We are a start-up that inspects service galleries, crawl spaces and plant rooms for building owners. We need a four-wheel, radio-driven indoor robot that films and laser-maps places where our people shouldn't go.

1. Volume is 25 a year. First units must be with users in months, and we expect to change details after their reports.
2. It passes a hatch 500 mm wide and 450 mm high, is at most 600 mm long, and turns round in a passage 700 mm wide. It clears cables and rubble 40 mm high between its wheels.
3. Two people carry it by hand; 45 kg at most.
4. It drives at 1.2 m/s or more, climbs 20° ramps, and stays put on a 10° floor with the power off.
5. An emergency stop halts it within 1 m from full speed, even down 10°.
6. It runs 6 h on a charge and refills overnight from our 29.4 V, 6 A chargers (25.2 V nominal battery).
7. Sealing is IP66; we hose it down.
8. It carries our laser scanner with a clear horizon all round: 87 mm across, 76 mm high, 0.5 kg, four M3 on a 46 mm square, two 3 mm dowels 56 mm apart.
9. It carries our depth camera, facing forward: 124 x 29 x 26 mm, two M4 in its back, 95 mm apart.
10. A film camera looks straight up, 10° down and 50° to each side. The robot brings its own light.
11. Radio control reaches 500 m along a straight gallery.
12. It survives 1,100 N on any one wheel and 200 N rearward on the scanner.
13. A worn tyre is changed on site with hand tools. Sensor faults are repaired without opening the battery compartment.
14. This is a premium product: a lost day costs us more than a dear part.
15. The maker is a small robot builder with machining, sheet-metal and electronics shops, and outside suppliers for printing, moulding, casting, welding, hardening, grinding and finishing.

---

**What the floor and the hatch ask of it**

I size the drive for 39 kg, or 96 N on each tyre if the weight is even. My mass budget is 35 kg, but the present estimate of all pieces is nearer 39 kg and must be weighed. The other load cases are 1,100 N up on one wheel, 12 N m peak at a wheel, and 200 N rearward on the scanner.

**Design decisions**

1. **Turning: skid steering.** A steered axle at the same 280 mm wheelbase and 30° of lock turns about a point 280 / tan 30° = 485 mm from its centre line. That sweeps more than 970 mm, and the passage is 700. Four fixed wheels turn on the spot inside a 605 mm circle, measured at the tyres' outer shoulders.

2. **Wheelbase 280, track 350.** Skidding costs torque. The drive force and the sideways scrub balance at 140:175, so a tyre pushes with 0.62 of its grip. At friction 1.0 that is 0.62 x 96 N x 0.1 m = 6.0 N m, against 6.3 N m rated. A wheelbase of 350 would need 0.71 x 96 x 0.1 = 6.8 N m, beyond the rating. A 20° ramp needs only 39 x 9.81 x sin 20° x 0.1 / 4 = 3.3 N m.

3. **Motors in the wheels.** Geared motors in the hull would need four turning shafts sealed through its walls, and would fill the space at the axles. I put a direct-drive outer-rotor motor, 115 x 32, in each hub. The axle stands still, so the wall needs only a static O-ring. At 0.53 N m/A, 12 A gives the rated torque, within the drive's 15 A a channel. The price is a heavier wheel and a closely machined hub.

4. **Axle and clamp.** The axle is 17 mm stainless 420, bored 8 for its wires. Under 1,100 N, the lever from the tyre's middle to the clamp cap's edge is 66 mm. That gives 73 N m on a flatted section of about 410 mm³, or 180 MPa, in bar tempered to 800 MPa. A cap bears on the flat. Four M6 at 5 N m press with about 4 x 4.2 kN; at the flat's edge, 4.8 mm off centre, that resists 80 N m against 12.

5. **Brakes that need no power.** Each wheel has a spring-applied brake of 3.2 N m inside its stator, together 4 x 3.2 / 0.1 = 128 N. A 10° floor pulls with 66 N. Opening the supply alone isn't enough, because downhill the motors feed the drives. The stop button therefore drops both the contactor and the drives' torque-off inputs, which also release the brakes' springs.

6. **Hull: milled from one billet.** A welded sheet box wastes less metal, but weld distortion would mean machining the axle pads and the lid's rim afterwards. A casting needs a pattern that 25 a year and early changes don't repay. Milling needs no tooling. It does start from a block of 500 x 252 x 119 mm, about 40 kg, most of which becomes chips. Walls are 10 mm. The floor is 12 mm, thinned to 5 in six bays. A pocket in each end of the belly takes four fingers.

7. **Energy.** The 42 cells, seven in series by six in parallel, hold 25.2 V x 30 Ah = 756 Wh. At 116 W that lasts 6.5 h. Five in parallel would last 5.4 h and fail. The pack lies low between the axles in its own nylon case, under a bent strap. A shunt regulator burns the braking power that a full pack can't take.

8. **A separate sealed head.** With the sensors built into the lid, every camera fault would open the battery compartment. The head instead stands on four rubber mounts and lifts off after four M5 screws and one plug. Its base is milled aluminium; its two shells are PA12.

9. **Scanner on posts.** The scanner is the highest thing on the robot, with its window from 347 to 376 mm above the floor. A 200 N knock at its top, 192 mm above the head's floor, makes 38 N m. Over posts 124 mm apart, that is about 155 N a post. Each also takes 50 N sideways over 108 mm, 5.4 N m at its foot, so its M4 screw pulls with 5,400 / 6.5 + 155 = 990 N, or 112 MPa; even class 50 stainless yields at 210. The posts carry it to the base, so the nylon shell is only clamped between post and seat.

10. **Film camera in a dome.** An outside gimbal would need two sealed moving joints. A fixed 90 mm dome needs none. Pan and tilt cross at its centre. The moving camera weighs some 50 g; 20 mm off axis that asks 0.01 N m of a 0.05 N m tilt motor.

11. **Heat without fans.** Both drives sit on hull shelves through thermal pads. The 25 W computer is screwed to a 1.5 K/W sink in the head's rear wall; the sink runs about 38 K above the air.

12. **Cables.** Phases, sensor lead and brake lead run through each axle and are potted there. They end in a 16 mm plug, which passes the 17 mm clamp, so the wheel comes out whole. Service loops let the lid, head and wheels move before a plug is parted.

**How each family is made**

- Tub, lid, head base, heat sink, axle blocks and caps: milled 6061. Each axle block is reamed before its top is opened.
- Hubs, covers, stator carriers, collars, posts and vent caps: turned 6061, with related seats cut in one chucking.
- Axles: turned, then ground on the seats. Brake hubs: turned 303, with a milled square.
- Tray, strap, decks, rim rings and camera bracket: laser-cut 5052, bent where needed. The lidar seat is laser-cut 6061, with its holes drilled in a jig.
- Head shells, lamp housings, pack case, cell holders and gimbal pieces: sintered PA12, which needs no mould. Outer shells and lamp housings must be sealed with paint, which the model doesn't list yet.
- Windows: milled polycarbonate. Pads and flat gaskets: laser-cut foam. Cell plates: laser-cut copper.
- Circuit boards: etched and reflowed.
- Bought: motors, brakes, bearings, seals, tyres, drives, cells, computer, radio, gimbal motors, connectors and dome. The dome's angled flange is formed to order.

**Assembly and service**

1. Fit the rear panel's fittings and the corner lamps to the tub.
2. Build each stator, press it on its axle, wire and pot it. Lower it squarely into the magnets, then close the cover.
3. Set the axle blocks on their dowels, push the axles through the walls, clamp them and couple the plugs.
4. Push on each tyre and screw down its outer rim ring.
5. Fit drives, fuses, contactor and shunt regulator.
6. Close the pack's case before it goes into the hull; strap it down and plug in its poles.
7. Fit decks, boards and harness, then the lid on its cord seal.
8. Build the head, plug it in and screw it to its mounts.
9. Test for leaks through the vent, then calibrate and drive.

For a new tyre, eight M3 screws free the rim ring; motor and hull stay shut.

**Check against the brief**

1. Volume and early units: no piece of ours needs a mould or die of its own, so changes stay easy. Units within months aren't shown: delivery of the made-to-order dome, the motors and the brakes is to be confirmed, and the hull redrawn first (point 13).
2. Size: met, 422 wide, 400 high, 504 long. Turning: met for room, 605 mm; the torque on grippy floors is to be tested. Clearance: met, 46 mm under the motor drums and 65 under the belly.
3. Mass: met on estimate, 35 to 39 kg; to be weighed. Carrying: a grip at each end, 19.5 kg a person; the hold in its 25 mm depth is to be tried.
4. Speed: met, 1.5 m/s at 143 rpm. Ramp: met on torque. Holding on 10°: met, 128 N against 66. Holding on a 20° ramp: missed, the pull there is 131 N against the same 128. After a stop it could roll into someone, so before release each wheel needs a 5 N m brake, 4 x 5 / 0.1 = 200 N. Whether one fits the stator's bore is to be checked; in proportion it takes 16.5 x 5 / 3.2 = 26 W to release, more than a 1 A output's 24 W, so each brake output of the drives is rated 1.5 A, 24 x 1.5 = 36 W.
5. Stop: 39 x 1.5² / (2 x 62) = 0.71 m down 10°, before brake delay and wheel inertia; to be tested. The button sits on the robot; a stop by radio goes through the controller's switch on the contactor's coil, and its delay is to be measured too.
6. Running time: 6.5 h with new cells at an estimated 116 W; 6 h allow 756 / 6 = 126 W, so the draw is to be measured at work. Below about 92% of their capacity it falls short of 6 h; the 5 N m brakes, in proportion, hold with 3 W more and make that 95%. The pack must be replaced at that mark, so its capacity has to be measured at each service. Charging: met, 30 Ah / 6 A = 5 h plus the final taper; the chargers need an M12 plug with a pilot contact.
7. IP66: to be tested.
8. Scanner: met, on its four M3 and two dowels; horizon clear, as all else ends below 342 mm and its window starts at 347.
9. Depth camera: met, on its two M4.
10. Film camera: met for its aim, 90° up, 10° down, 60° each side; looking down, it also sees the ledge and its nuts. It tilts on to 15° down, but there a nut covers the picture's middle at 30° of pan. Lamps are fitted; their brightness is to be tested.
11. Radio: rated 1 km; to be tested in a gallery.
12. Knocks: axle met at 180 MPa against a yield of about 600; scanner posts met at 112 MPa in their screws against 210. The mounts' give is to be tested.
13. Sensor service: met for all sensors in the head; those in a wheel need the hull opened. That misses the target, so before the first tub is milled the hull must be redrawn with axle clamps and wheel plugs outside the battery's compartment. Tyre: its bore is 3 mm under the rim, so pulling it off by hand is to be tested.
14. Cost: not costed. The billet, the hub motors and the scanner lead it. Lost days: a spare head goes on with four screws and one plug, but a wheel fault opens the hull; how long each swap takes is to be timed.
15. Shop: met, all within its machines and suppliers.

The tightest point is turning on very grippy floors, with 5% of rated torque in hand, and less on the heavier wheels. The drives give the 12 N m peak for 3 s; whether a half turn on such a floor is done by then is to be tested.

The model doesn't have the changes from points 4 and 13 yet: it still has the 3.2 N m brakes, and the axle clamps and wheel plugs inside the battery's compartment.

design.py (build123d, millimetres) builds the pieces and their assembly, and ends with product, the parts list, where each made piece names the folder of its shop programs. Its other words: bodies: what moves as one, the first standing still; joins: how the copies of a body hold; joints: a tree, each at 0 in the pose drawn; holds_by: the pair that keeps a setting, or hand, or load; stops: copies that meet at the end of a range; rolls: how it runs on the floor; cables: drawn only; order: each copy with the way it comes from, and how far; show: about six seconds of the product at work; along: threaded on before the wire is fixed; yearly: how many are made in a year; spec: the ratings, loads, sizes and flows of such a product; drives: what moves each axis. Part 1 of 4:

FILE: design.py
"""Four-wheel, skid-steered inspection robot. The nose points to -y;"right" is +x."""
import math
from functools import cache

from build123d import *


SIDES = (-1, 1)
UP, DOWN = (Align.CENTER, Align.CENTER, Align.MIN), (Align.CENTER, Align.CENTER, Align.MAX)
CUT = Mode.SUBTRACT
FAR = 600  # longer than any piece

# ---- Standard fasteners
PITCH = {2: 0.4, 2.5: 0.45, 3: 0.5, 4: 0.7, 5: 0.8, 6: 1}
CLEAR = {2: 2.4, 2.5: 2.9, 3: 3.4, 4: 4.5, 5: 5.5, 6: 6.6}
KEY_FLATS = {2: 1.5, 2.5: 2, 3: 2.5, 4: 3, 5: 4, 6: 5}
CAP_HEAD = {2: 3.8, 2.5: 4.5, 3: 5.5, 4: 7, 5: 8.5, 6: 10}  # ISO 4762
SUNK_HEAD = 2.24  # ISO 10642, times the thread's diameter
INSERT_D, INSERT_L, INSERT_BOSS = 4, 4, (8, 6, 5)  # M3 heat-set insert; a closed boss: diameter, length, depth of its hole
CLINCH_D, CLINCH_L = 4.2, 8  # M3 clinch standoff
PRINT_PLAY, PCB_T = 0.3, 1.6
GASKET_T, GASKET_GAP = 1, 0.85  # flat rubber seals, free and squeezed
SPONGE, SPONGE_GAP, SPONGE_GROOVE = 3, 2.1, 4  # foam rubber seals on sintered faces: free, squeezed, width of the groove

# ---- Wheels; z runs outward from the tyre's middle
TRACK, WHEELBASE = 350, 280
TYRE_R, TYRE_W, TYRE_SHOULDER = 100, 50, (89, 21.5)
TREAD_PITCHES, TREAD_W, TREAD_DEPTH, TYRE_LINE_R = 20, 1.8, 2.2, 0.4
TREAD_PATH = [(0, 9), (7, 12), (14, 22), (19.5, 38), (23, 58)]  # degrees round the wheel, degrees across the crown
TREAD_SPUR, TREAD_NOTCH = [(15.5, 25.5), (17.5, 20)], [(11, 42), (14.5, 58)]
TREAD_DOT_D, TREAD_SIPE = 2.8, (39, 0.6)  # a round end on each spur; a fine groove round each shoulder: degrees across the crown, radius
AXLE_Z = TYRE_R
RIM_R, BEAD_Z, FLANGE_R, FLANGE_T, BEAD_R = 64, 21, 68, 4, 62.5  # the tyre is stretched on to its rim
RIM_LEAD, RIM_PILOT_R, RIM_RING_T, RIM_SCREWS, RIM_TAP = (0.6, 2), 56, 3, 8, 8  # the outer flange unscrews, to change a tyre on the robot
DRUM_R, DRUM_Z, DRUM_STEP, NOSE_R, NOSE_END = 54, -35, (45, 2), 26, -46  # a raised ring on the drum's face: radius, height
HUB_FACE, HUB_CAP_R, HUB_CAP_FOOT, HUB_CAP_Z = 26, 27, 37, 36  # outer face of the wheel
MOTOR_R, STACK_FROM, STACK_TO, HUB_FLOOR, HUB_RELIEF_D = 57.5, -14, 18, 22, 30  # inside of the wheel motor
STATOR_R, STATOR_BORE, SLOTS, POLES, AIR_GAP, BACK_IRON = 52, 76, 27, 30, 0.5, 2.5
STATOR_YOKE, TOOTH_W, TOOTH_TIP, COIL_W, COIL_HEAD = 2.5, 4.2, 1.5, 8.6, 3
SPIGOT_L, SPIGOT_WALL, COVER_GROOVE, COVER_ROOM_R = 6.5, 5, (-19.3, -16.6, 1.5), 48  # groove: from, to, depth
COVER_SCREWS, COVER_TAP, RIM_SCREW_R = 8, 7, (RIM_R + MOTOR_R) / 2
BRAKE_D, BRAKE_L, BRAKE_Z, BRAKE_PLAY = 71, 19, 0.5, 0.1  # a spring-applied brake lies in the stator's bore
BRAKE_MAGNET, BRAKE_PLATE_BORE, BRAKE_DISC, BRAKE_PLATE_T = (30, 12), 38, (56, 3), 1.5  # the magnet's bore and length; the disc's diameter and the gap that it runs in
BRAKE_SCREW_R, BRAKE_TAP, BRAKE_NOTCH = 32.5, 9, 6.5
SQUARE, SQUARE_R, SQUARE_L, SQUARE_LEAD, SQUARE_BORE = 28, 5, 7, 0.8, 24  # the brake's disc slides on a square that is screwed into the hub
SQUARE_FLANGE, SQUARE_SUNK, SQUARE_PLAY, SQUARE_SCREW_R, SQUARE_TAP = (54, 2.5), 1, 0.05, 22, 6.3
INNER_BEARING, OUTER_BEARING, IDLER_BEARING = (20, 42, 12, 27), (17, 35, 10, 22.8), (3, 10, 4, 5.2)  # 6004 C3, 6003 C3, 623: bore, outside, width, inner ring
INNER_BEARING_Z, SEAL_Z, SEAL_OD, SEAL_W, LAND_D = -37, -44.5, 35, 7, 25
SEAL_TRACK_D, SEAL_CONE = 19.9, (-48.5, -44.8)  # DIN 3760: h11, under the bearing's seat, and a 22 degree cone that opens the lip
AXLE_END, AXLE_D, AXLE_PLAY, AXLE_BORE, AXLE_BORE_END, AXLE_FLAT = -107, 17, 0.03, 8, -16, 7
AXLE_BORE_TIP = AXLE_BORE / 2 * math.tan(math.radians(20))  # a 140 degree drill's point
END_FLOAT, RELIEF_R, RELIEF_W, RELIEF_DEPTH = 0.2, 0.5, 1.2, 0.6  # closing the cover can't clamp the bearings; a round relief at each ground shoulder
AXLE_COLLAR_D, AXLE_SHOULDER, CARRIER_SEAT_D = 26, -12, 22
SEAT_PLAY, RING_TIGHT, CARRIER_TIGHT = 0.01, 0.02, 0.04  # the standing inner rings slide, g6; the turning outer rings are tight, N7
AXLE_LEAD, TIP_LEAD = (0.4, 1), (0.8, 1.4)  # depth, length; the tip finds its bearing with the stator drawn against the magnets
WIRE_SLOT_Z, WIRE_SLOT_L, WIRE_SLOT_W = -18.5, 10, 6
PHASE_HOLE_Z, PHASE_HOLE_D = -17, 7.5
PHASE_D, SENSOR_D, BRAKE_LEAD_D, POTTING_L = 1.8, 2.2, 1.6, 70
PHASES, SENSOR_WAY, BRAKE_WAY = [(-PHASE_D, k * (PHASE_D + 0.1)) for k in (-1, 0, 1)], (1, -1.2), (1, 1.4)  # where the wires lie in the bore
MOTOR_PLUG_D, MOTOR_PLUG_L, MOTOR_PLUG_SPIGOT, MOTOR_PLUG_THREAD, MOTOR_SOCKET_L = 16, 20, (7.9, 6), (14, 7), 24  # plug and socket pass every bore that the axle passes
KEY_W, KEY_L, KEY_Z, KEY_SUNK, KEYWAY_TO = 6, 14, -3, 3.5, 13.8  # DIN 6885
CARRIER_FACE, CARRIER_FLANGE_R, CARRIER_WELL_D, CARRIER_HOLE_D, CARRIER_HOLE_R, CARRIER_SLOT_W = -18.5, 40, 44, 13, 20.5, 8
HALL_BOARD_R, HALL_BOARD_BORE, HALL_SCREW_R, HALL_TAP, HALL_NOTCH = 46, 30, 27.5, 6, (14, 21)
CODE_RING_OD, CODE_RING_ID, CODE_RING_T, CODE_RING_SUNK = 86, 62, 3.2, 1  # its face runs 0.5 over the encoder
LATCH_R, CODE_PAIRS, CODE_PAIR_L = 33, 64, 4  # the commutation track's radius; pole pairs of the encoder track and their length
HALL_SOCKET, HALL_THERMISTOR = (21.3, 60), (41, 100)  # radius, angle; the thermistor's pads lie over a slot of the stator
COLLAR_D, COLLAR_BORE, COLLAR_T, COLLAR_SPIGOT = 30, 17.1, 2.5, (20.1, 2)

# ---- Hull
HULL_W, HULL_L, HULL_CORNER = 252, 500, 25
BELLY_Z, NOSE_Z, RIM_Z, RAMP = 65, 107, 184, 40
RAMP_RUN = (NOSE_Z - BELLY_Z) / math.tan(math.radians(RAMP))
WALL, FLOOR_Z, PAD_Z, SHELF_Z = 10, 77, 83, 110  # inside of the hull
SHELF_Y, PAD_X, PAD_Y, POCKET_R, FLOOR_R = 180, 66, 112, 20, 10
FLOOR_BAY_DEPTH, FLOOR_BAYS = 7, [*[(s * 33, e * 44, 56, 80) for s in SIDES for e in SIDES], *[(0, e * 135, 92, 56) for e in SIDES]]  # between ribs, to save weight: x, y, width, length
GRIP_Y, GRIP, GRIP_DEPTH, GRIP_WALL = 187, (90, 22), 25, 5  # a pocket for four fingers in each end of the belly
FRONT_FLAT, REAR_FLAT, LUG_Y, LUG_X, LUG_TOP, LUG_FOOT, LUG_R = 62, 80, 78, 106, 10, 22, 16
LID_GROOVE_OUT, LID_GROOVE_W, LID_GROOVE_DEPTH, LID_CORD = 4.5, 4, 2.3, 3
LID_T, LID_SPIGOT, LID_SKIN, LID_POCKET, LID_EDGE, LID_PLAY = 10, 4, 4, (190, 430, 30), 0.8, 0.3
LID_Z = RIM_Z + LID_T
LID_SCREWS = [(s * x, e * y) for s in SIDES for e in SIDES for x, y in ((104, 234), (118.5, LUG_Y))]
LID_TAP = 11.5
WALL_HOLE_D, WALL_HOLE_LEAD, AXLE_RING_D, AXLE_RING_W = 17.25, 0.3, 20.2, 2.6
AXLE_RING_MOUTH, AXLE_RING_ANGLE = 21.4, 20  # a cone, wider than the O-ring, leads it into its seat
AXLE_RING_DEPTH, AXLE_RING_LEAD = COLLAR_SPIGOT[1] + AXLE_RING_W, (AXLE_RING_MOUTH - AXLE_RING_D) / 2 / math.tan(math.radians(AXLE_RING_ANGLE))
BLOCK_X, BLOCK_L, BLOCK_W, CLAMP_L, CLAMP_T, CLAMP_GAP, CLAMP_PITCH, CLAMP_TAP = 94, 40, 48, 30, 12, 0.5, (14, 33), 10.5
CLAMP_CORNER = 3
AXLES = [(s, e) for e in SIDES for s in SIDES]  # side and end: front left, front right, rear left, rear right
CLAMP_SCREWS = [(s * BLOCK_X + i * CLAMP_PITCH[0] / 2, e * WHEELBASE / 2 + j * CLAMP_PITCH[1] / 2) for s, e in AXLES for i in SIDES for j in SIDES]
BLOCK_DOWEL, BLOCK_DOWEL_X, DOWEL_TIGHT, DOWEL_PLAY = (4, 12), -14.5, 0.02, 0.03  # two dowels hold each block in line with the wall's hole
BLOCK_DOWELS = [(s * (BLOCK_X + BLOCK_DOWEL_X), e * WHEELBASE / 2 + j * CLAMP_PITCH[1] / 2) for s, e in AXLES for j in SIDES]
PANEL_Z, PANEL_L, PANEL_H, PANEL_T, PANEL_PITCH, PANEL_HOLE, VENT_HOLE = 158, 144, 36, 3, 36, 16.2, 12.2  # rear panel
PANEL_Y, PANEL_FLANGE = HULL_L / 2 - WALL + PANEL_T, 24
PANEL_X = {name: (k - 1.5) * PANEL_PITCH for k, name in enumerate(("data", "power", "vent", "charge"))}
STOP_Y, ANTENNA_X, ANTENNA_HOLE = 185, 70, 8.2  # stop button and antennas stand on the lid behind the head
ANTENNAS = [(s * ANTENNA_X, STOP_Y) for s in SIDES]

# ---- Corner lamps
LAMP_X, LAMP_TOP, LAMP_SEAT_ANGLE, LAMP_ANGLE, BROW_Z = 66, 163, 45, 30, 150
LAMP_FACE_L = HULL_CORNER / math.sin(math.radians(LAMP_ANGLE))
LAMP_FACE_X = HULL_W / 2 - LAMP_FACE_L * math.cos(math.radians(LAMP_ANGLE))
LAMP_SCREWS, LAMP_LEDGE, LAMP_TAP = [(9, 154.5), (12, 114.5), (76, 154.5), (73, 95)], 3, 6  # along the seat, height
LAMP_WIRE, LAMP_WIRE_D, LAMP_PADS = (34.5, 129), 6, (22, 129)
LAMP_RING, LAMP_RING_SEAT = (7, 2.5), (13.2, 1.9)  # O-ring round the lead
LAMP_WINDOW = [(7, 108), (47.5, 90.5), (47.5, 147), (7, 147)]  # along the lamp's face, height
LAMP_WINDOW_T, LAMP_WINDOW_DEPTH, LAMP_BOARD_DEPTH, LAMP_BOARD_INSET = 1.5, 1.7, 5.8, 1.4
LAMP_RIM_W, LAMP_RIM_H, LAMP_BOSS_D = 2, 1.2, 10
LAMP_LEDS = [(15 + 13 * i, 136 - 14 * j) for j in range(3) for i in range(3) if (i, j) != (0, 2)]

CELL_D, CELL_L, CELL_PITCH, CELL_COLUMNS, CELL_ROWS = 21.2, 70.2, 22.5, 6, 7  # 21700, 7 in series by 6 in parallel
CELLS = [((i - (CELL_COLUMNS - 1) / 2) * CELL_PITCH, (j - (CELL_ROWS - 1) / 2) * CELL_PITCH, j) for j in range(CELL_ROWS) for i in range(CELL_COLUMNS)]
ROW_Y = [y for _, y, _ in CELLS[::CELL_COLUMNS]]
LINK_PLATE_Y = [y + CELL_PITCH / 2 for y in ROW_Y[:-1]]  # the first lies on the cells, the second under them, and so on
PACK_W, PACK_L, PACK_CORNER, HOLDER_H, HOLDER_LIP = 137, 160, 6, 12, 1
BUS_T, BUS_W, BUS_L, BUS_TAB, FOAM_T, FOAM_SQUEEZE = 0.3, 16, 128, 6, 2, 0.5
TAP_X, TAP_WAY, TAP_FUSE, TAP_COLLAR = 65.3, 3.2, (2.4, 7), (6, 5)  # each balance lead starts at a fuse, and rises between two cells
TAP_Y, THERMISTOR_Y = [*LINK_PLATE_Y, ROW_Y[-1]], LINK_PLATE_Y[3::2]
POLE_X, POLE_W, POLE_H, POLE_BEND, POLE_BACK, MAIN_D = 54, 14, 42, 0.6, 1.5, 4.5  # the tab that takes a main lead, the holder's wall behind it, and the lead
CASE_T, HOOD, CASE_LEDGE = 1.5, (23, 8.5), (8, 70, 4)  # a hood over each pole; a ledge for the fingers along each side of the cover
CASE_EARS, CASE_EAR_D, CASE_EAR_H, COVER_EAR_H = [(s * 74, e * 55) for s in SIDES for e in SIDES], 8, 8, 4  # four screws hold the halves together
POLE_TONGUE, POLE_COLLAR, POLE_NECK_D, POLE_SHROUD, POLE_PIN_D = (5, 16), (10, 2.5), 8, (12, 9), 3.6  # a touch-safe socket on each pole
POLE_PLUG_L, POLE_PLUG_BOOT, POLE_KEY = 12, (8, 16), (2.5, 2, 6)  # the plug's key: width, height and length
SHEET_T, BEND_R, TRAY_L, TRAY_H, STRAP_W = 2, 2, 202, 22, 82
PACK_Z, PACK_H = FLOOR_Z + SHEET_T + FOAM_T - FOAM_SQUEEZE, CELL_L + 2 * (HOLDER_LIP + CASE_T)
CELL_Z, STRAP_Z = PACK_Z + CASE_T + HOLDER_LIP, PACK_Z + PACK_H + FOAM_T - FOAM_SQUEEZE
STRAP_SCREWS, STRAP_TAP = [(s * 28, e * 94) for s in SIDES for e in SIDES], 7.2
UNIT_W, UNIT_L, UNIT_PITCH, UNIT_X = 80, 64, (70, 54), 41  # one hole pattern for all boards and modules
POWER_SOCKETS = {"battery": (20, 25), "switch": (5, 26), "head": (-14, 25), "charger": (34.5, 15), "stop": (35, 3.5), "coil": (35, -9.5), "controller": (-35, 0),
                 "left lamp": (-22, -27), "right lamp": (-11, -27), "network": (11, -27), "radio": (22, -27)}
COIL_PAIR_PITCH = 4  # the coil's socket has three pairs of pins: front drive, rear drive and contactor
CONTROL_SOCKETS = {"power": (35, 0), "front drive": (0, -27), "rear drive": (-20, 26), "battery": (0, 26), "head": (20, 26)}
DECK_W, DECK_L, DECK_EAR, DECK_POST_H, DECK_POST_PITCH, DECK_TAP = 164, 66, 10, 50, (110, 70), 6.8  # a key passes the deck to the axle clamps
DECK_Z = FLOOR_Z + DECK_POST_H
UNIT_Z = DECK_Z + CLINCH_L
DECK_POSTS = [(s * DECK_POST_PITCH[0] / 2, e * WHEELBASE / 2 + j * DECK_POST_PITCH[1] / 2) for e in SIDES for s in SIDES for j in SIDES]
DRIVE_Y, DRIVE_SIZE, DRIVE_FOOT, DRIVE_PITCH, DRIVE_TAP, THERMAL_PAD_T = 210, (100, 52, 24), (124, 34, 3), (112, 24), 7, 1
DRIVE_SCREWS = [(s * DRIVE_PITCH[0] / 2, e * DRIVE_Y + j * DRIVE_PITCH[1] / 2) for e in SIDES for s in SIDES for j in SIDES]
BAY_X, FUSE_Y, EAR_PITCH, EAR_T, EAR_TAP = 89, 72, 58, 4, 7.1
SHUNT_X = -99  # by the wall, away from the cells
BAYS = {"main fuse": (BAY_X, FUSE_Y), "contactor": (BAY_X, 0), "small fuse": (BAY_X, -FUSE_Y), "shunt": (SHUNT_X, 0), "shunt fuse": (-BAY_X, FUSE_Y)}  # the main fuse stands beside the plus pole
EAR_SCREWS = [(x, y + j * EAR_PITCH / 2) for x, y in BAYS.values() for j in SIDES]
CLIP_Y, CLIP_Z, CLIP_BORE, CLIP_STANDS = 25, 165, 10, 8.5  # harness clips on both side walls

# ---- Head
HEAD_Z, DECK_FLOOR, RAIL_TOP, RAIL_IN, RAIL_OUT, RAIL_FROM, RAIL_TO = 200, 208, 225, 89.5, 112, -170, 5
MOUNTS, MOUNT_TOP, MOUNT_WELL, MOUNT_TAP = [(s * 104, y) for s in SIDES for y in (-135, -15)], 214, 32, 9.2
RAIL_HOLES, RAIL_SCREW, RAIL_TAP = [(s * 103, -55) for s in SIDES], (99.5, 208), 9
LIP_Y, LIP_X, LIP_TOP, CHIN_Y, CHIN_FOOT, CHIN_X, CHIN_SHOULDER = -225, 64, 208, -218, 216, 89, 236
LEDGE_Z, LEDGE_X, LEDGE_EDGE, SKIRT_END = 258, 65, 3, -174.5
FACE_LEAN, FACE_X, FRONT_X, FRONT_TOP, FACE_WALL, SHELL = 35, 66, 83, 316, 4, 3
SEAM_Y, SEAM_LAP, BODY_X, BODY_TOP, BODY_CHAMFER, BODY_END = -118, 9, 86, 319, 18, 46  # the head's rear
CHIN_BLEND, FACE_BLEND, BODY_BLEND = 2.5, 2, 6
FOOT_X, HEAD_GROOVE_X, BASE_TAP = 78, 80.5, 4.75
FRONT_BOSSES, BODY_BOSSES = ([(s * 73, y) for s in SIDES for y in ys] for ys in ((-185, -135), (-95, 34)))
BOSS_D, BOSS_H, SEAM_SCREW_Z = 10, 10, 276
EYE_Z, EYE_SIZE, EYE_Y, EYE_PITCH, BEZEL, BEZEL_HOLE, BEZEL_T = 237, (124, 29, 26), -213, 95, (134, 33), (123, 24), 2
EYE_WINDOW, EYE_WINDOW_T, EYE_WINDOW_SUNK = (129, 29), 1.5, 1  # bonded behind the opening
BRACKET_W, BRACKET_FOOT, BRACKET_TOP, BRACKET_SCREWS = 112, 23, 246, [(s * 40, -201) for s in SIDES]
USB_X, USB_SHELL, USB_GRIP, USB_NOTCH = -33, (8.25, 2.4, 6.65), (12.35, 6.5, 22), (16, 5, 2)  # USB type C, largest plug; the bracket's notch: width, depth under the socket, radius
DOME_Y, DOME_Z, DOME_R, DOME_WALL, DOME_FLANGE_R, DOME_SEAL_R = -160, 279, 45, 2, 48.5, 46
RING_T, RING_R, RING_TOP, RING_LEDGE_R, RING_LUG, RING_LUG_D, RING_LUG_T = 5, 58, 50.5, 54.5, (56, -192), 16, 2.5
RING_BEAD, RING_BOSS = (2.5, 1.5), (8.5, 7.5, 4)  # round the dome: width, height; under each nut on the face: foot, top, height
VISOR_W, VISOR_H, VISOR_LEG, VISOR_R, VISOR_RIB = 65, 8, 11, 5, (2.2, 3)  # a rib over the dome and its two upper screws
FACE_BOLTS = [(s * 53.5 * math.cos(math.radians(a)), 53.5 * math.sin(math.radians(a))) for s in SIDES for a in (-14.5, 8, 30.5)]
BROW_BOLTS, BROW_DEPTH, STUD_L = [(s * 25, 45) for s in SIDES], 16, 12
LEDGE_BOLTS = [(s * 50 * math.sin(math.radians(a)), DOME_Y - 50 * math.cos(math.radians(a))) for s in SIDES for a in (30, 63)]
STRIP_X, STRIP_UP, STRIP_FRAME, STRIP_SUNK, STRIP_BOARD, STRIP_WINDOW = 75, 3, (16, 58, 4.2), 1, (10, 50, 1.2), (11, 51, 1)
STRIP_LEDS, STRIP_PITCH = 6, 8
VENT_Y, VENT_Z, VENT_D, VENT_H, VENT_ROUND, VENT_STEM, VENT_BORE, VENT_PORT = -88, 257, 30, 12, 9, 12, 6, 3
TOGGLE_Y, TOGGLE_HOLE = -70, 5.2
SEAT_W, SEAT_FROM, SEAT_TO, SEAT_T, SEAT_R = 130, -106, 40, 5, 8
POSTS, POST_D, POST_TAP = [(s * 58, y) for s in SIDES for y in (-96, 28)], 14, 11
POST_RING, POST_RING_SEAT = (5, 1.5), (8.4, 1.15)  # an O-ring round the screw at each end
POST_L = BODY_TOP - SHELL - DECK_FLOOR
LIDAR_Y, LIDAR_D, LIDAR_WINDOW_D, LIDAR_CAP_D, LIDAR_FINS = -10, 87, 76, 83, 24
LIDAR_BASE_H, LIDAR_WINDOW_H, LIDAR_CAP_H, LIDAR_PITCH, LIDAR_DOWEL_X = 23, 29, 24, 46, 28
GLAND, GLAND_HOLE, GLAND_PANEL, GLAND_ROOM, DOWEL_HOLE = (-52, -58), 12.2, 2, 23, 2.98  # its dome nut points down
SINK_Z, SINK_SIZE, SINK_PITCH, SINK_WINDOW, SINK_FIN_H, SINK_SLOT, SINK_SLOTS = 262, (140, 100, 8), (130, 88), (94, 70), 32, 8, 11  # 1.5 K/W in still air
SINK_SLOT_PITCH, SINK_TAP, SINK_CORNER, SINK_SEAL = 10.5, 4.5, 4, (106, 82, 10)
LINK_Y, LINK_HOLE, LINK_PLUG_HOLE = -100, 24.25, 36  # the head's plug is screwed into the lid, and stands free in the head's floor
HEAD_UNIT_Y, HEAD_UNIT_POST = -32, 10

# ---- Camera gimbal
CAMERA_UP, PAN_SWING, TILT_DOWN, TILT_UP, OVERTRAVEL = 15, 60, 15, 90, 8  # further down the lens would face the ledge; the stops lie 8 beyond the range
FINGER_R, FINGER, LUG_D, TILT_STOP_R = 20.5, (4, 6), 4, (10, 12.5)
PAN_FOOT, PAN_MOTOR, PAN_BOLT_R, PAN_BORE = 222, (35, 20, 6), 10, 8  # diameter, length, length of the stator's base
STAND_SCREWS, STAND_T, STAND_FOOT = [(s * 42, DOME_Y) for s in SIDES], 3, 4
TILT_MOTOR, TILT_BOLT_R, TILT_BORE = (28, 13, 5), 7, 4
YOKE_FOOT = PAN_FOOT + PAN_MOTOR[1] - DOME_Z
YOKE_T, YOKE_W, CRADLE_W, CRADLE_WALL, CRADLE_BACK, CRADLE_FRONT = 4, 16, 30, 2.5, 12, 12
HOOD_D, HOOD_END, CAMERA_BODY, LENS_D, LENS_END = 25, 30, (20, 24.6, 18), 13, 24

lean = math.radians(FACE_LEAN)
DOME_CENTRE = Vector(0, DOME_Y, DOME_Z)
FACE = Plane(DOME_CENTRE, (1, 0, 0), (0, -math.cos(lean), math.sin(lean)))


# ---------------------------------------------------------------- sketches and features
def outline(corners):
    """A face through corners (x, y) or (x, y, radius)."""
    with BuildSketch() as sketch:
        Polygon(*[c[:2] for c in corners], align=None)
        for x, y, radius in (c for c in corners if len(c) == 3):
            fillet(sketch.vertices().sort_by_distance((x, y, 0))[0], radius)
    return sketch.sketch


def both_sides(half):
    return [*half, *[(-x, *rest) for x, *rest in reversed(half)]]


def grown(shape, amount):
    with BuildSketch() as sketch:
        add(shape)
        offset(amount=amount)
    return sketch.sketch


def band(shape, width):
    """A strip of that width along the edge of a face."""
    return grown(shape, width / 2) - grown(shape, -width / 2)


def layer(shape, start, end, mode=Mode.ADD, plane=Plane.XY):
    extrude(plane.offset(start) * shape, amount=end - start, dir=plane.z_dir, mode=mode)


def turn(profile, mode=Mode.ADD):
    """Revolves corners (radius, z) about z."""
    revolve(Plane.XZ * outline(profile), Axis.Z, mode=mode)


def boss(d, height):
    Cylinder(d / 2, abs(height), align=UP if height > 0 else DOWN)


def bore(d, depth):
    Cylinder(d / 2, abs(depth), align=DOWN if depth > 0 else UP, mode=CUT)


def tapped(d, depth):
    """A blind thread; the core hole goes three pitches further."""
    bore(d, depth)
    bore(d - PITCH[d], depth + 3 * PITCH[d])


def sunk(d, depth):
    """A clearance hole for a countersunk screw."""
    bore(CLEAR[d], depth)
    Cone(CLEAR[d] / 2, SUNK_HEAD * d / 2, (SUNK_HEAD * d - CLEAR[d]) / 2, align=DOWN, mode=CUT)


def at(x=0, y=0, z=0, up=(0, 0, 1), across=None):
    """A place whose z axis points along up."""
    return Plane((x, y, z), across or ((0, 1, 0) if up[0] else (1, 0, 0)), up).location


def on(z, points, up=(0, 0, 1)):
    return [at(x, y, z, up) for x, y in points]


def grid(pitch, x=0, y=0):
    return [(x + i * pitch[0] / 2, y + j * pitch[1] / 2) for i in SIDES for j in SIDES]


def circle_of(radius, count, start=0):
    return [(radius * math.cos(a), radius * math.sin(a)) for a in (math.radians(start + 360 * k / count) for k in range(count))]


BELOW, FORWARD, BACKWARD = (0, 0, -1), (0, -1, 0), (0, 1, 0)


def lamp_seat(side):
    """The slanted face of the tub that a corner lamp is screwed to."""
    a = math.radians(LAMP_SEAT_ANGLE)
    return Plane((side * LAMP_X, -HULL_L / 2, 0), (math.cos(a), side * math.sin(a), 0), (side * math.sin(a), -math.cos(a), 0))


def lamp_face(side):
    a = math.radians(LAMP_ANGLE)
    return Plane((side * LAMP_FACE_X, -HULL_L / 2, 0), (math.cos(a), side * math.sin(a), 0), (side * math.sin(a), -math.cos(a), 0))


def cheek(side):
    """The facet beside the face, with its origin under the middle of the light strip."""
    out = Vector(side, 0, 0)
    return Plane(FACE.from_local_coords((side * STRIP_X, STRIP_UP, FACE_X - STRIP_X)), (out - FACE.z_dir) * side, out + FACE.z_dir)


def shoulder(side):
    """The chamfer along the top of the head, at its toggle switch."""
    return at(side * (BODY_X - BODY_CHAMFER / 2), TOGGLE_Y, BODY_TOP - BODY_CHAMFER / 2, (side, 0, 1))


# ---------------------------------------------------------------- hull
def hull_plan():
    return outline(both_sides([(HULL_W / 2, e * HULL_L / 2, HULL_CORNER) for e in SIDES]))


def hull_side():
    return outline(both_sides([(HULL_L / 2 - RAMP_RUN, BELLY_Z), (HULL_L / 2, NOSE_Z), (HULL_L / 2, RIM_Z)]))


def side_wall():
    """The inside of a side wall, with two lugs for the lid's screws."""
    x = HULL_W / 2 - WALL
    return [c for y in (-LUG_Y, LUG_Y) for c in ((x, y - LUG_FOOT, LUG_R), (LUG_X, y - LUG_TOP, LUG_R), (LUG_X, y + LUG_TOP, LUG_R), (x, y + LUG_FOOT, LUG_R))]


@cache
def pocket_plan():
    x, y = HULL_W / 2 - WALL, HULL_L / 2 - WALL
    front, rear = [(FRONT_FLAT, -y), (x, x - FRONT_FLAT - y)], [(x, y - x + REAR_FLAT), (REAR_FLAT, y)]
    return outline(both_sides([*[(*c, POCKET_R) for c in front], *side_wall(), *[(*c, POCKET_R) for c in rear]]))


def shelf_edge(end):
    """The right half of a shelf's edge, with a tongue that covers the finger pocket."""
    y, reach = GRIP_Y - GRIP[1] / 2 - GRIP_WALL, GRIP[0] / 2 + GRIP_WALL
    return [(reach - FLOOR_R, end * y, FLOOR_R), (reach, end * SHELF_Y, FLOOR_R)][::-end]


def well_plan():
    """Between the two shelves."""
    x = HULL_W / 2 - WALL
    return outline(both_sides([*shelf_edge(-1), (x, -SHELF_Y, FLOOR_R), *side_wall(), (x, SHELF_Y, FLOOR_R), *shelf_edge(1)])) & pocket_plan()


def floor_plan():
    """Between the four pads that carry the axle blocks, and out to the side walls between their lugs."""
    pad = [(PAD_X, SHELF_Y), (PAD_X, PAD_Y), (LUG_X, PAD_Y)]
    return outline(both_sides([*shelf_edge(-1), *[(x, -y, FLOOR_R) for x, y in pad], *side_wall()[2:-2], *[(x, y, FLOOR_R) for x, y in reversed(pad)], *shelf_edge(1)]))


def floor_bays():
    return [Pos(x, y) * outline(both_sides([(width / 2, e * length / 2, FLOOR_R) for e in SIDES])) for x, y, width, length in FLOOR_BAYS]


def grip_plan(end):
    return Pos(0, end * GRIP_Y) * stadium(*GRIP)


def lid_seal_path():
    return grown(pocket_plan(), LID_GROOVE_OUT)


DOWEL_DEPTH, DOWEL_PILOT_D = BLOCK_DOWEL[1] / 2, BLOCK_DOWEL[0] - 0.2
TUB_THREADS = [(5, RIM_Z, LID_TAP, LID_SCREWS), (6, PAD_Z, CLAMP_TAP, CLAMP_SCREWS), (5, FLOOR_Z, STRAP_TAP, STRAP_SCREWS),
               (4, FLOOR_Z, EAR_TAP, EAR_SCREWS), (3, FLOOR_Z, DECK_TAP, DECK_POSTS), (3, SHELF_Z, DRIVE_TAP, DRIVE_SCREWS)]


def make_tub():
    with BuildPart() as tub:
        layer(hull_plan(), BELLY_Z, RIM_Z)
        layer(hull_side(), -HULL_W, HULL_W, Mode.INTERSECT, Plane.YZ)
        layer(pocket_plan(), SHELF_Z, RIM_Z, CUT)
        layer(well_plan(), PAD_Z, SHELF_Z, CUT)
        layer(floor_plan(), FLOOR_Z, PAD_Z, CUT)
        for bay in floor_bays():
            layer(bay, FLOOR_Z - FLOOR_BAY_DEPTH, FLOOR_Z, CUT)
        layer(band(lid_seal_path(), LID_GROOVE_W), RIM_Z - LID_GROOVE_DEPTH, RIM_Z, CUT)
        for d, z, depth, points in TUB_THREADS:
            with Locations(*on(z, points)):
                tapped(d, depth)
        with Locations(*on(PAD_Z, BLOCK_DOWELS)):
            bore(BLOCK_DOWEL[0] - DOWEL_TIGHT, DOWEL_DEPTH)
            bore(DOWEL_PILOT_D, DOWEL_DEPTH + 1)
        for end in SIDES:
            layer(grip_plan(end), BELLY_Z, BELLY_Z + GRIP_DEPTH, CUT)
        for side in SIDES:
            seat = lamp_seat(side)
            with Locations(seat):
                Box(HULL_W, LAMP_TOP, 2 * HULL_CORNER, align=(Align.CENTER, Align.MIN, Align.MIN), mode=CUT)
                with Locations(*[(side * t, z) for t, z in LAMP_SCREWS]):
                    tapped(3, LAMP_TAP)
                with Locations((side * LAMP_WIRE[0], LAMP_WIRE[1])):
                    bore(LAMP_WIRE_D, WALL + 1)
        with Locations(*[at(s * HULL_W / 2, e * WHEELBASE / 2, AXLE_Z, (s, 0, 0)) for s, e in AXLES]):
            bore(WALL_HOLE_D, WALL + 1)
            bore(AXLE_RING_D, AXLE_RING_DEPTH)
            Cone(AXLE_RING_D / 2, AXLE_RING_MOUTH / 2, AXLE_RING_LEAD, align=DOWN, mode=CUT)
            with Locations((0, 0, -AXLE_RING_DEPTH)):
                Cone(WALL_HOLE_D / 2, WALL_HOLE_D / 2 + WALL_HOLE_LEAD, WALL_HOLE_LEAD, align=DOWN, mode=CUT)
        with BuildSketch(Plane(at(0, PANEL_Y, PANEL_Z, BACKWARD))):
            SlotOverall(PANEL_L, PANEL_H)
        extrude(amount=WALL, mode=CUT)
        for name, x in PANEL_X.items():
            with Locations(at(x, PANEL_Y, PANEL_Z, BACKWARD)):
                bore(VENT_HOLE if name == "vent" else PANEL_HOLE, PANEL_T + 1)
    return tub.part


def lid_pocket():
    return outline(both_sides([(LID_POCKET[0] / 2, e * LID_POCKET[1] / 2, LID_POCKET[2]) for e in SIDES]))


def make_lid():
    with BuildPart() as lid:
        layer(hull_plan(), 0, LID_T)
        chamfer(lid.edges().group_by(Axis.Z)[-1], LID_EDGE)
        layer(grown(pocket_plan(), -LID_PLAY), -LID_SPIGOT, 0)
        layer(lid_pocket(), -LID_SPIGOT, LID_T - LID_SKIN, CUT)
        with Locations(*on(LID_T, LID_SCREWS)):
            sunk(5, LID_T)
        with Locations(*on(LID_T, MOUNTS)):
            tapped(5, MOUNT_TAP)
        with Locations(*on(LID_T, ANTENNAS)):
            bore(ANTENNA_HOLE, LID_SKIN)
        with Locations((0, STOP_Y, LID_T)):
            bore(PANEL_HOLE, LID_SKIN)
        with Locations((0, LINK_Y, LID_T)):
            bore(LINK_HOLE, LID_SKIN)
    return lid.part


def make_cord(path, d):
    """An endless sealing cord along the edge of a face."""
    wire = path.face().outer_wire()
    with BuildPart() as cord:
        with BuildSketch(Plane(wire @ 0, z_dir=wire % 0)):
            Circle(d / 2)
        sweep(path=wire)
    return cord.part


def make_axle_block():
    with BuildPart() as block:
        Box(BLOCK_L, BLOCK_W, AXLE_Z + AXLE_FLAT - CLAMP_GAP - PAD_Z, align=UP)
        with Locations(at(BLOCK_L / 2, 0, AXLE_Z - PAD_Z, (1, 0, 0))):
            bore(AXLE_D, BLOCK_L)
            Cone(AXLE_D / 2, AXLE_D / 2 + 0.5, 0.5, align=DOWN, mode=CUT)
        with GridLocations(*CLAMP_PITCH, 2, 2):
            Hole(CLEAR[6] / 2)
        with Locations(*[(BLOCK_DOWEL_X, j * CLAMP_PITCH[1] / 2) for j in SIDES]):
            Hole((BLOCK_DOWEL[0] + DOWEL_PLAY) / 2)
    return block.part


def make_axle_cap():
    with BuildPart() as cap:
        with BuildSketch():
            RectangleRounded(CLAMP_L, BLOCK_W, CLAMP_CORNER)
        extrude(amount=CLAMP_T)
        with GridLocations(*CLAMP_PITCH, 2, 2):
            Hole(CLEAR[6] / 2)
    return cap.part


# ---------------------------------------------------------------- corner lamps
def lamp_window_plan(side=1):
    return outline([(side * a, z, 2.5) for a, z in LAMP_WINDOW])


def lamp_board_plan(side=1):
    return grown(lamp_window_plan(side), -LAMP_BOARD_INSET)


@cache
def make_right_lamp_housing():
    seat, face = lamp_seat(1), lamp_face(1)
    mouth = face.to_local_coords(face.intersect(Axis(seat.from_local_coords(LAMP_SCREWS[1]), seat.z_dir)))
    with BuildSketch() as field:  # lies below the window's rim and the lower screw's boss
        Rectangle(2 * LAMP_FACE_L + HULL_CORNER, BROW_Z, align=(Align.CENTER, Align.MIN))
        add(grown(lamp_window_plan(), PRINT_PLAY + LAMP_RIM_W), mode=CUT)
        with Locations((mouth.X, mouth.Y)):
            Circle(LAMP_BOSS_D / 2, mode=CUT)
    with BuildPart() as housing:
        layer(hull_plan(), BELLY_Z, LAMP_TOP - PRINT_PLAY)
        layer(hull_side(), 0, HULL_W, Mode.INTERSECT, Plane.YZ)
        split(bisect_by=seat, keep=Keep.TOP)
        with Locations(face.offset(LAMP_RIM_H)):
            Box(2 * LAMP_FACE_L, BROW_Z, HULL_CORNER, align=(Align.CENTER, Align.MIN, Align.MIN), mode=CUT)
        layer(field.sketch, 0, LAMP_RIM_H, CUT, face)
        layer(grown(lamp_window_plan(), PRINT_PLAY), -LAMP_WINDOW_DEPTH, LAMP_RIM_H, CUT, face)
        layer(grown(lamp_board_plan(), PRINT_PLAY), -LAMP_BOARD_DEPTH, 0, CUT, face)
        with Locations(seat):
            with Locations(*LAMP_SCREWS):
                bore(CLEAR[3], -LAMP_LEDGE)
            with Locations(*[(t, z, LAMP_LEDGE) for t, z in LAMP_SCREWS]):
                bore(CAP_HEAD[3] + 1, -HULL_CORNER)
            with Locations(LAMP_WIRE):
                bore(LAMP_WIRE_D, -HULL_CORNER)
                bore(LAMP_RING_SEAT[0], -LAMP_RING_SEAT[1])
    return housing.part


def make_left_lamp_housing():
    with BuildPart() as housing:
        add(make_right_lamp_housing())
        mirror(about=Plane.YZ, mode=Mode.REPLACE)
    return housing.part


def make_lamp_window():
    with BuildPart() as window:
        layer(lamp_window_plan(), 0, LAMP_WINDOW_T)
    return window.part


def make_right_lamp_board():
    with BuildPart() as board:
        layer(lamp_board_plan(1), 0, PCB_T)
    return board.part


def make_left_lamp_board():
    with BuildPart() as board:
        layer(lamp_board_plan(-1), 0, PCB_T)
    return board.part


# ---------------------------------------------------------------- wheel motor
def on_crown(around, across):
    """A point of the tread, and its normal."""
    sag, half = TYRE_R - TYRE_SHOULDER[0], TYRE_SHOULDER[1]
    crown, a, b = (sag ** 2 + half ** 2) / (2 * sag), math.radians(around), math.radians(across)
    radial = Vector(math.cos(a), math.sin(a), 0)
    normal = radial * math.cos(b) + Vector(0, 0, math.sin(b))
    return radial * (TYRE_R - crown) + normal * crown, normal


def tread_dot(side):
    point, normal = on_crown(TREAD_SPUR[-1][0], side * TREAD_SPUR[-1][1])
    return Solid.make_cylinder(TREAD_DOT_D / 2, 2 * TREAD_DEPTH, Plane(point - normal * (TREAD_DEPTH + 0.3), z_dir=normal))


def tread_groove(path, side):
    """One groove, lofted along points on the crown."""
    points, normals = zip(*[on_crown(around, side * across) for around, across in path])
    sections = []
    for k, (point, normal) in enumerate(zip(points, normals)):
        way = points[min(k + 1, len(path) - 1)] - points[max(k - 1, 0)]
        across = way.cross(normal).normalized() * (TREAD_W / 2)
        sections.append(Wire.make_polygon([point + across * i + normal * h for i, h in ((-1, -TREAD_DEPTH), (1, -TREAD_DEPTH), (1, 1), (-1, 1))]))
    return Solid.make_loft(sections)


def make_tyre():
    r, z = TYRE_SHOULDER
    heel, sipe = FLANGE_R + PRINT_PLAY, on_crown(0, TREAD_SIPE[0])[0]
    grooves = []
    for side in SIDES:
        grooves += [tread_groove(TREAD_PATH, side).fuse(tread_groove(TREAD_SPUR, side), tread_dot(side)), tread_groove(TREAD_NOTCH, side)]
    with BuildPart() as tyre:
        with BuildSketch(Plane.XZ):
            with BuildLine():
                Polyline((heel, BEAD_Z), (BEAD_R, BEAD_Z), (BEAD_R, -BEAD_Z), (heel, -BEAD_Z))
                ThreePointArc((r, z), (TYRE_R, 0), (r, -z))
                for side in SIDES:
                    ThreePointArc((heel, side * BEAD_Z), ((heel + r) / 2, side * TYRE_W / 2), (r, side * z))
            make_face()
            with Locations((TYRE_R, 0), (r, z), (r, -z)):  # the mould's lines, along the crown and both shoulders
                Circle(TYRE_LINE_R, mode=CUT)
            with Locations(*[(sipe.X, side * sipe.Z) for side in SIDES]):
                Circle(TREAD_SIPE[1], mode=CUT)
        revolve(axis=Axis.Z)
        with PolarLocations(0, TREAD_PITCHES):
            add(grooves, mode=CUT)
    return tyre.part


def hub_outside():
    """From the open side over the rim and the ring's pilot to the cap."""
    return [(RIM_R - 0.5, -BEAD_Z), (RIM_R, 0.5 - BEAD_Z), (RIM_R, BEAD_Z - RIM_LEAD[1]), (RIM_R - RIM_LEAD[0], BEAD_Z), (RIM_PILOT_R, BEAD_Z), (RIM_PILOT_R, HUB_FACE - 0.5),
            (RIM_PILOT_R - 0.5, HUB_FACE), (HUB_CAP_FOOT, HUB_FACE), (HUB_CAP_R, HUB_CAP_Z), (0, HUB_CAP_Z)]


OUTER_BEARING_Z = HUB_FLOOR + SQUARE_SUNK


def hub_inside():
    """From the open side past the seats of magnet ring, brake hub and bearing."""
    r, seat_end = (OUTER_BEARING[1] - RING_TIGHT) / 2, OUTER_BEARING_Z + OUTER_BEARING[2]
    step, pilot = STATOR_R + 1, SQUARE_FLANGE[0] / 2
    return [(MOTOR_R + 0.6, -BEAD_Z), (MOTOR_R, 1.2 - BEAD_Z), (MOTOR_R, STACK_TO), (step, STACK_TO), (step, HUB_FLOOR), (pilot + 0.3, HUB_FLOOR), (pilot, HUB_FLOOR + 0.3), (pilot, OUTER_BEARING_Z),
            (r + 0.5, OUTER_BEARING_Z), (r, OUTER_BEARING_Z + 0.5), (r, seat_end), (HUB_RELIEF_D / 2, seat_end), (HUB_RELIEF_D / 2, seat_end + 1), (0, seat_end + 1)]


COVER_BOLTS, RIM_BOLTS = circle_of(RIM_SCREW_R, COVER_SCREWS), circle_of(RIM_SCREW_R, RIM_SCREWS, 180 / RIM_SCREWS)
BRAKE_BOLTS, SQUARE_BOLTS = circle_of(BRAKE_SCREW_R, 3, 60), circle_of(SQUARE_SCREW_R, 4)


def make_hub():
    with BuildPart() as hub:
        turn([*hub_outside(), *reversed(hub_inside())])
        with Locations(*on(-BEAD_Z, COVER_BOLTS, BELOW)):
            tapped(3, COVER_TAP)
        with Locations(*on(BEAD_Z, RIM_BOLTS)):
            tapped(3, RIM_TAP)
        with Locations(*on(OUTER_BEARING_Z, SQUARE_BOLTS, BELOW)):
            tapped(3, SQUARE_TAP)
    return hub.part


def square_plan(play=0):
    return outline(both_sides([(SQUARE / 2 + play, e * (SQUARE / 2 + play), SQUARE_R) for e in SIDES]))


def make_brake_hub():
    """Its flange lies in the hub's recess, and shuts the bearing's outer ring in."""
    d, t = SQUARE_FLANGE
    with BuildPart() as hub:
        boss(d - SQUARE_PLAY, t)
        layer(square_plan(), t, t + SQUARE_L)
        chamfer(hub.edges().group_by(Axis.Z)[-1], SQUARE_LEAD)
        Hole(SQUARE_BORE / 2)
        with Locations(*on(t, SQUARE_BOLTS)):
            sunk(3, t)
    return hub.part


BRAKE_DISC_Z = BRAKE_L - BRAKE_PLATE_T - BRAKE_DISC[1]


def make_brake_body():
    """Magnet, armature and end plate; springs clamp the disc between the last two, until the coil draws the armature back."""
    (magnet_bore, magnet_l), r, plates, room = BRAKE_MAGNET, BRAKE_D / 2, BRAKE_PLATE_BORE / 2, BRAKE_DISC[0] / 2 + 0.5
    with BuildPart() as body:
        turn([(magnet_bore / 2, 0), (r - 0.5, 0), (r, 0.5), (r, BRAKE_L), (plates, BRAKE_L), (plates, BRAKE_L - BRAKE_PLATE_T), (room, BRAKE_L - BRAKE_PLATE_T),
              (room, BRAKE_DISC_Z), (plates, BRAKE_DISC_Z), (plates, magnet_l), (magnet_bore / 2, magnet_l)])
        with Locations(*on(magnet_l, BRAKE_BOLTS)):
            bore(CLEAR[3], magnet_l)
            bore(BRAKE_NOTCH, -BRAKE_L)
    return body.part


def make_brake_disc():
    """Drawn released."""
    with BuildPart() as disc:
        boss(BRAKE_DISC[0], BRAKE_DISC[1] - 2 * BRAKE_PLAY)
        layer(square_plan(BRAKE_PLAY), 0, BRAKE_DISC[1], CUT)
    return disc.part


def make_rim_ring():
    with BuildPart() as ring:
        boss(2 * FLANGE_R, RIM_RING_T)
        Hole(RIM_PILOT_R + 0.2)
        with Locations(*RIM_BOLTS):
            Hole(CLEAR[3] / 2)
    return ring.part


COVER_FACE, COVER_END, SPIGOT_R = -BEAD_Z - FLANGE_T, SPIGOT_L - BEAD_Z, MOTOR_R - 0.03
INNER_BEARING_END = INNER_BEARING_Z + INNER_BEARING[2]


def cover_outside():
    """From the nose to the flange's rim."""
    ring, height = DRUM_STEP
    return [(NOSE_R - 1, NOSE_END), (NOSE_R, NOSE_END + 1), (NOSE_R, DRUM_Z - height), (ring - 1, DRUM_Z - height), (ring, DRUM_Z - height + 1), (ring, DRUM_Z),
            (DRUM_R - 2, DRUM_Z), (DRUM_R, DRUM_Z + 2), (DRUM_R, COVER_FACE), (FLANGE_R - 1, COVER_FACE), (FLANGE_R, COVER_FACE + 1), (FLANGE_R, -BEAD_Z - 1)]


def cover_spigot():
    return [(SPIGOT_R - 0.5, COVER_END), (SPIGOT_R, COVER_END - 0.5), (SPIGOT_R, -BEAD_Z), (FLANGE_R - 1, -BEAD_Z), (FLANGE_R, -BEAD_Z - 1)]


def cover_inside():
    """From the spigot's end past the seats of code ring, bearing and seal."""
    r, room, floor = (INNER_BEARING[1] - RING_TIGHT) / 2, MOTOR_R - SPIGOT_WALL, INNER_BEARING_END + CODE_RING_SUNK
    return [(room, COVER_END), (room, CARRIER_FACE), (COVER_ROOM_R, CARRIER_FACE - room + COVER_ROOM_R), (COVER_ROOM_R, floor),
            (CODE_RING_OD / 2 + 0.05, floor), (CODE_RING_OD / 2 + 0.05, INNER_BEARING_END), (r + 0.5, INNER_BEARING_END),
            (r, INNER_BEARING_END - 0.5), (r, INNER_BEARING_Z), (SEAL_OD / 2 + 0.3, INNER_BEARING_Z), (SEAL_OD / 2, INNER_BEARING_Z - 0.8),
            (SEAL_OD / 2, SEAL_Z), (LAND_D / 2, SEAL_Z), (LAND_D / 2, NOSE_END)]


def make_hub_cover():
    start, end, depth = COVER_GROOVE
    with BuildPart() as cover:
        turn([*cover_outside()[:-1], *reversed(cover_spigot()), *cover_inside()])
        turn([(MOTOR_R - depth, start), (MOTOR_R, start), (MOTOR_R, end), (MOTOR_R - depth, end)], CUT)
        with Locations(*on(COVER_FACE, COVER_BOLTS, BELOW)):
            sunk(3, FLANGE_T)
    return cover.part


WALL_FACE, AXLE_TIP, CARRIER_END = (HULL_W - TRACK) / 2, OUTER_BEARING_Z + OUTER_BEARING[2], OUTER_BEARING_Z - END_FLOAT
AXLE_FLAT_Z, AXLE_FLAT_L = BLOCK_X - TRACK / 2, CLAMP_L + 0.2
AXLE_SEATS = [(AXLE_D - AXLE_PLAY, AXLE_END, SEAL_CONE[0]), (SEAL_TRACK_D, SEAL_CONE[1], INNER_BEARING_Z), (INNER_BEARING[0] - SEAT_PLAY, INNER_BEARING_Z, INNER_BEARING_END),
              (CARRIER_SEAT_D + CARRIER_TIGHT, AXLE_SHOULDER, CARRIER_END), (OUTER_BEARING[0] - SEAT_PLAY, CARRIER_END, AXLE_TIP)]  # diameter, from, to: clamp, seal, bearing, carrier, bearing

AXLE_RELIEFS = [(d / 2 - RELIEF_DEPTH, end - RELIEF_W if end == INNER_BEARING_END else start) for d, start, end in AXLE_SEATS[2:]]
CONE_SLOPE = (SEAL_TRACK_D - AXLE_SEATS[0][0]) / 2 / (SEAL_CONE[1] - SEAL_CONE[0])


def axle_profile(stock=0):
    """From the inner end to the collar, and from the tip to the collar; stock is left on the seats for grinding."""
    def lead_in(d, z, way, depth, length):
        return [(d / 2 - depth, z), (d / 2 + stock, z + way * length * (1 + stock / depth))]
    inner = [(d / 2 + stock, z) for d, *ends in AXLE_SEATS[:3] for z in ends]
    outer = [point for (d, start, end), lead in zip(AXLE_SEATS[:2:-1], (TIP_LEAD, AXLE_LEAD)) for point in (*lead_in(d, end, -1, *lead), (d / 2 + stock, start))]
    return ([*lead_in(AXLE_SEATS[0][0], AXLE_END, 1, *AXLE_LEAD), *inner[1:], (AXLE_COLLAR_D / 2, INNER_BEARING_END)], [*outer, (AXLE_COLLAR_D / 2, AXLE_SHOULDER)])


def make_axle():
    inner, outer = axle_profile()
    with BuildPart() as axle:
        turn([(0, AXLE_END), *inner, *reversed(outer), (0, AXLE_TIP)])
        for r, z in AXLE_RELIEFS:
            turn([(AXLE_COLLAR_D, z), (r, z, RELIEF_R), (r, z + RELIEF_W, RELIEF_R), (AXLE_COLLAR_D, z + RELIEF_W)], CUT)
        turn([(0, AXLE_END), (AXLE_BORE / 2, AXLE_END), (AXLE_BORE / 2, AXLE_BORE_END), (0, AXLE_BORE_END + AXLE_BORE_TIP)], CUT)
        with Locations((AXLE_FLAT, 0, AXLE_FLAT_Z)):
            Box(AXLE_D, AXLE_D, AXLE_FLAT_L, align=(Align.MIN, Align.CENTER, Align.CENTER), mode=CUT)
        for floor, z, length, width in ((0, WIRE_SLOT_Z, WIRE_SLOT_L, WIRE_SLOT_W), (CARRIER_SEAT_D / 2 - KEY_SUNK, KEY_Z, KEY_L, KEY_W)):
            with BuildSketch(Plane(at(floor, 0, z, (1, 0, 0), (0, 0, 1)))):
                SlotOverall(length, width)
            extrude(amount=AXLE_COLLAR_D, mode=CUT)
        with Locations(at(0, 0, PHASE_HOLE_Z, (1, 0, 0))):
            Hole(PHASE_HOLE_D / 2)
    return axle.part


def make_potting():
    with BuildPart() as potting:
        boss(AXLE_BORE - 0.04, POTTING_L)
        for d, points in ((PHASE_D, PHASES), (SENSOR_D, [SENSOR_WAY]), (BRAKE_LEAD_D, [BRAKE_WAY])):
            with Locations(*points):
                Hole(d / 2)
    return potting.part


def make_motor_plug():
    """Potted into the axle's end; three power and ten signal contacts."""
    spigot, (thread_d, thread_l) = MOTOR_PLUG_SPIGOT, MOTOR_PLUG_THREAD
    with BuildPart() as plug:
        boss(MOTOR_PLUG_D, MOTOR_PLUG_L)
        chamfer(plug.edges().filter_by(GeomType.CIRCLE), 1)
        boss(spigot[0], -spigot[1])
        boss(thread_d, MOTOR_PLUG_L + thread_l)
    return plug.part


def make_motor_socket():
    with BuildPart() as socket:
        boss(MOTOR_PLUG_D, MOTOR_SOCKET_L)
        chamfer(socket.edges().group_by(Axis.Z)[-1], 1)
        bore(MOTOR_PLUG_THREAD[0], -MOTOR_PLUG_THREAD[1] - 2)
    return socket.part


CARRIER_R, BRAKE_SEAT_R = STATOR_BORE / 2 - 0.02, (BRAKE_D + BRAKE_PLAY) / 2  # room for the adhesive


def carrier_outside():
    return [(CARRIER_R - 0.5, STACK_TO), (CARRIER_R, STACK_TO - 0.5), (CARRIER_R, STACK_FROM), (CARRIER_FLANGE_R, STACK_FROM), (CARRIER_FLANGE_R, CARRIER_FACE)]


def carrier_well():
    return [(CARRIER_WELL_D / 2, CARRIER_FACE), (CARRIER_WELL_D / 2, AXLE_SHOULDER), (CARRIER_SEAT_D / 2 + 0.5, AXLE_SHOULDER), (CARRIER_SEAT_D / 2, AXLE_SHOULDER + 0.5)]


def carrier_cup():
    """The brake's seat, from its mouth to the bore."""
    return [(BRAKE_SEAT_R + 0.5, STACK_TO), (BRAKE_SEAT_R, STACK_TO - 0.5), (BRAKE_SEAT_R, BRAKE_Z), (CARRIER_SEAT_D / 2, BRAKE_Z)]


def make_stator_carrier():
    with BuildPart() as carrier:
        turn([*carrier_outside(), *carrier_well(), *reversed(carrier_cup())])
        Box(KEYWAY_TO, KEY_W, FAR, align=(Align.MIN, Align.CENTER, Align.CENTER), mode=CUT)
        with Locations((0, 0, STACK_FROM)):  # the phases pass under the Hall board
            Box(FAR, CARRIER_SLOT_W, FAR, align=(Align.MAX, Align.CENTER, Align.MAX), mode=CUT)
        with Locations(*circle_of(CARRIER_HOLE_R, 3, 60)):
            Hole(CARRIER_HOLE_D / 2)
        with Locations(*on(CARRIER_FACE, circle_of(HALL_SCREW_R, 3), BELOW)):
            tapped(3, HALL_TAP)
        with Locations(*on(BRAKE_Z, BRAKE_BOLTS)):
            tapped(3, BRAKE_TAP)
    return carrier.part


TOOTH_FOOT, TOOTH_L = STATOR_BORE / 2 + STATOR_YOKE, STATOR_R - TOOTH_TIP - STATOR_BORE / 2 - STATOR_YOKE


def make_stator_core():
    with BuildPart() as core:
        with BuildSketch(Plane.XY.offset(STACK_FROM)):
            Circle(STATOR_R)
            Circle(STATOR_R - TOOTH_TIP, mode=CUT)
            with PolarLocations(STATOR_R, SLOTS, 180 / SLOTS):
                Rectangle(6, 2, mode=CUT)
            with PolarLocations(TOOTH_FOOT + TOOTH_L / 2, SLOTS):
                Rectangle(TOOTH_L + 1, TOOTH_W)
            Circle(TOOTH_FOOT)
            Circle(STATOR_BORE / 2, mode=CUT)
        extrude(amount=STACK_TO - STACK_FROM)
    return core.part


def make_stator_winding():
    stack, low = STACK_TO - STACK_FROM, STACK_FROM - COIL_HEAD + 0.3
    with BuildPart() as coil:
        with BuildSketch(Plane.YZ.offset(TOOTH_FOOT)):
            with Locations((0, STACK_FROM + stack / 2)):
                RectangleRounded(COIL_W, stack + 2 * COIL_HEAD, 3)
                Rectangle(TOOTH_W, stack, mode=CUT)
        extrude(amount=TOOTH_L - 0.3)
    with BuildPart() as winding:
        with PolarLocations(0, SLOTS):
            add(coil.part)
        turn([(TOOTH_FOOT + 0.5, low), (TOOTH_FOOT + 3, low), (TOOTH_FOOT + 3, STACK_FROM - 0.3), (TOOTH_FOOT + 0.5, STACK_FROM - 0.3)])  # the wires from coil to coil
    return winding.part


def make_magnet_ring():
    with BuildPart() as ring:
        with BuildSketch(Plane.XY.offset(STACK_FROM)):
            Circle(MOTOR_R - 0.02)
            Circle(STATOR_R + AIR_GAP, mode=CUT)
            with PolarLocations(STATOR_R + AIR_GAP, POLES):
                Rectangle(2 * (MOTOR_R - BACK_IRON - STATOR_R - AIR_GAP), 1.2, mode=CUT)
        extrude(amount=STACK_TO - STACK_FROM)
    return ring.part


def hall_board_plan():
    with BuildSketch() as plan:
        Circle(HALL_BOARD_R)
        Circle(HALL_BOARD_BORE / 2, mode=CUT)
        with Locations((HALL_NOTCH[1] / 2, 0)):
            RectangleRounded(HALL_NOTCH[1], HALL_NOTCH[0], 3, mode=CUT)
    return plan.sketch


def make_hall_board():
    with BuildPart() as board:
        layer(hall_board_plan(), 0, PCB_T)
        with Locations(*circle_of(HALL_SCREW_R, 3)):
            Hole(1.6)
    return board.part


def make_ring(outside, inside, length):
    with BuildPart() as ring:
        boss(outside, length)
        Hole(inside / 2)
    return ring.part


def collar_bore():
    """It sits on the axle's cone."""
    r, cone = AXLE_SEATS[0][0] / 2, SEAL_CONE[0] - WALL_FACE
    return [(r + (COLLAR_T - cone) * CONE_SLOPE, COLLAR_T), (COLLAR_BORE / 2, cone + (COLLAR_BORE / 2 - r) / CONE_SLOPE), (COLLAR_BORE / 2, -COLLAR_SPIGOT[1])]
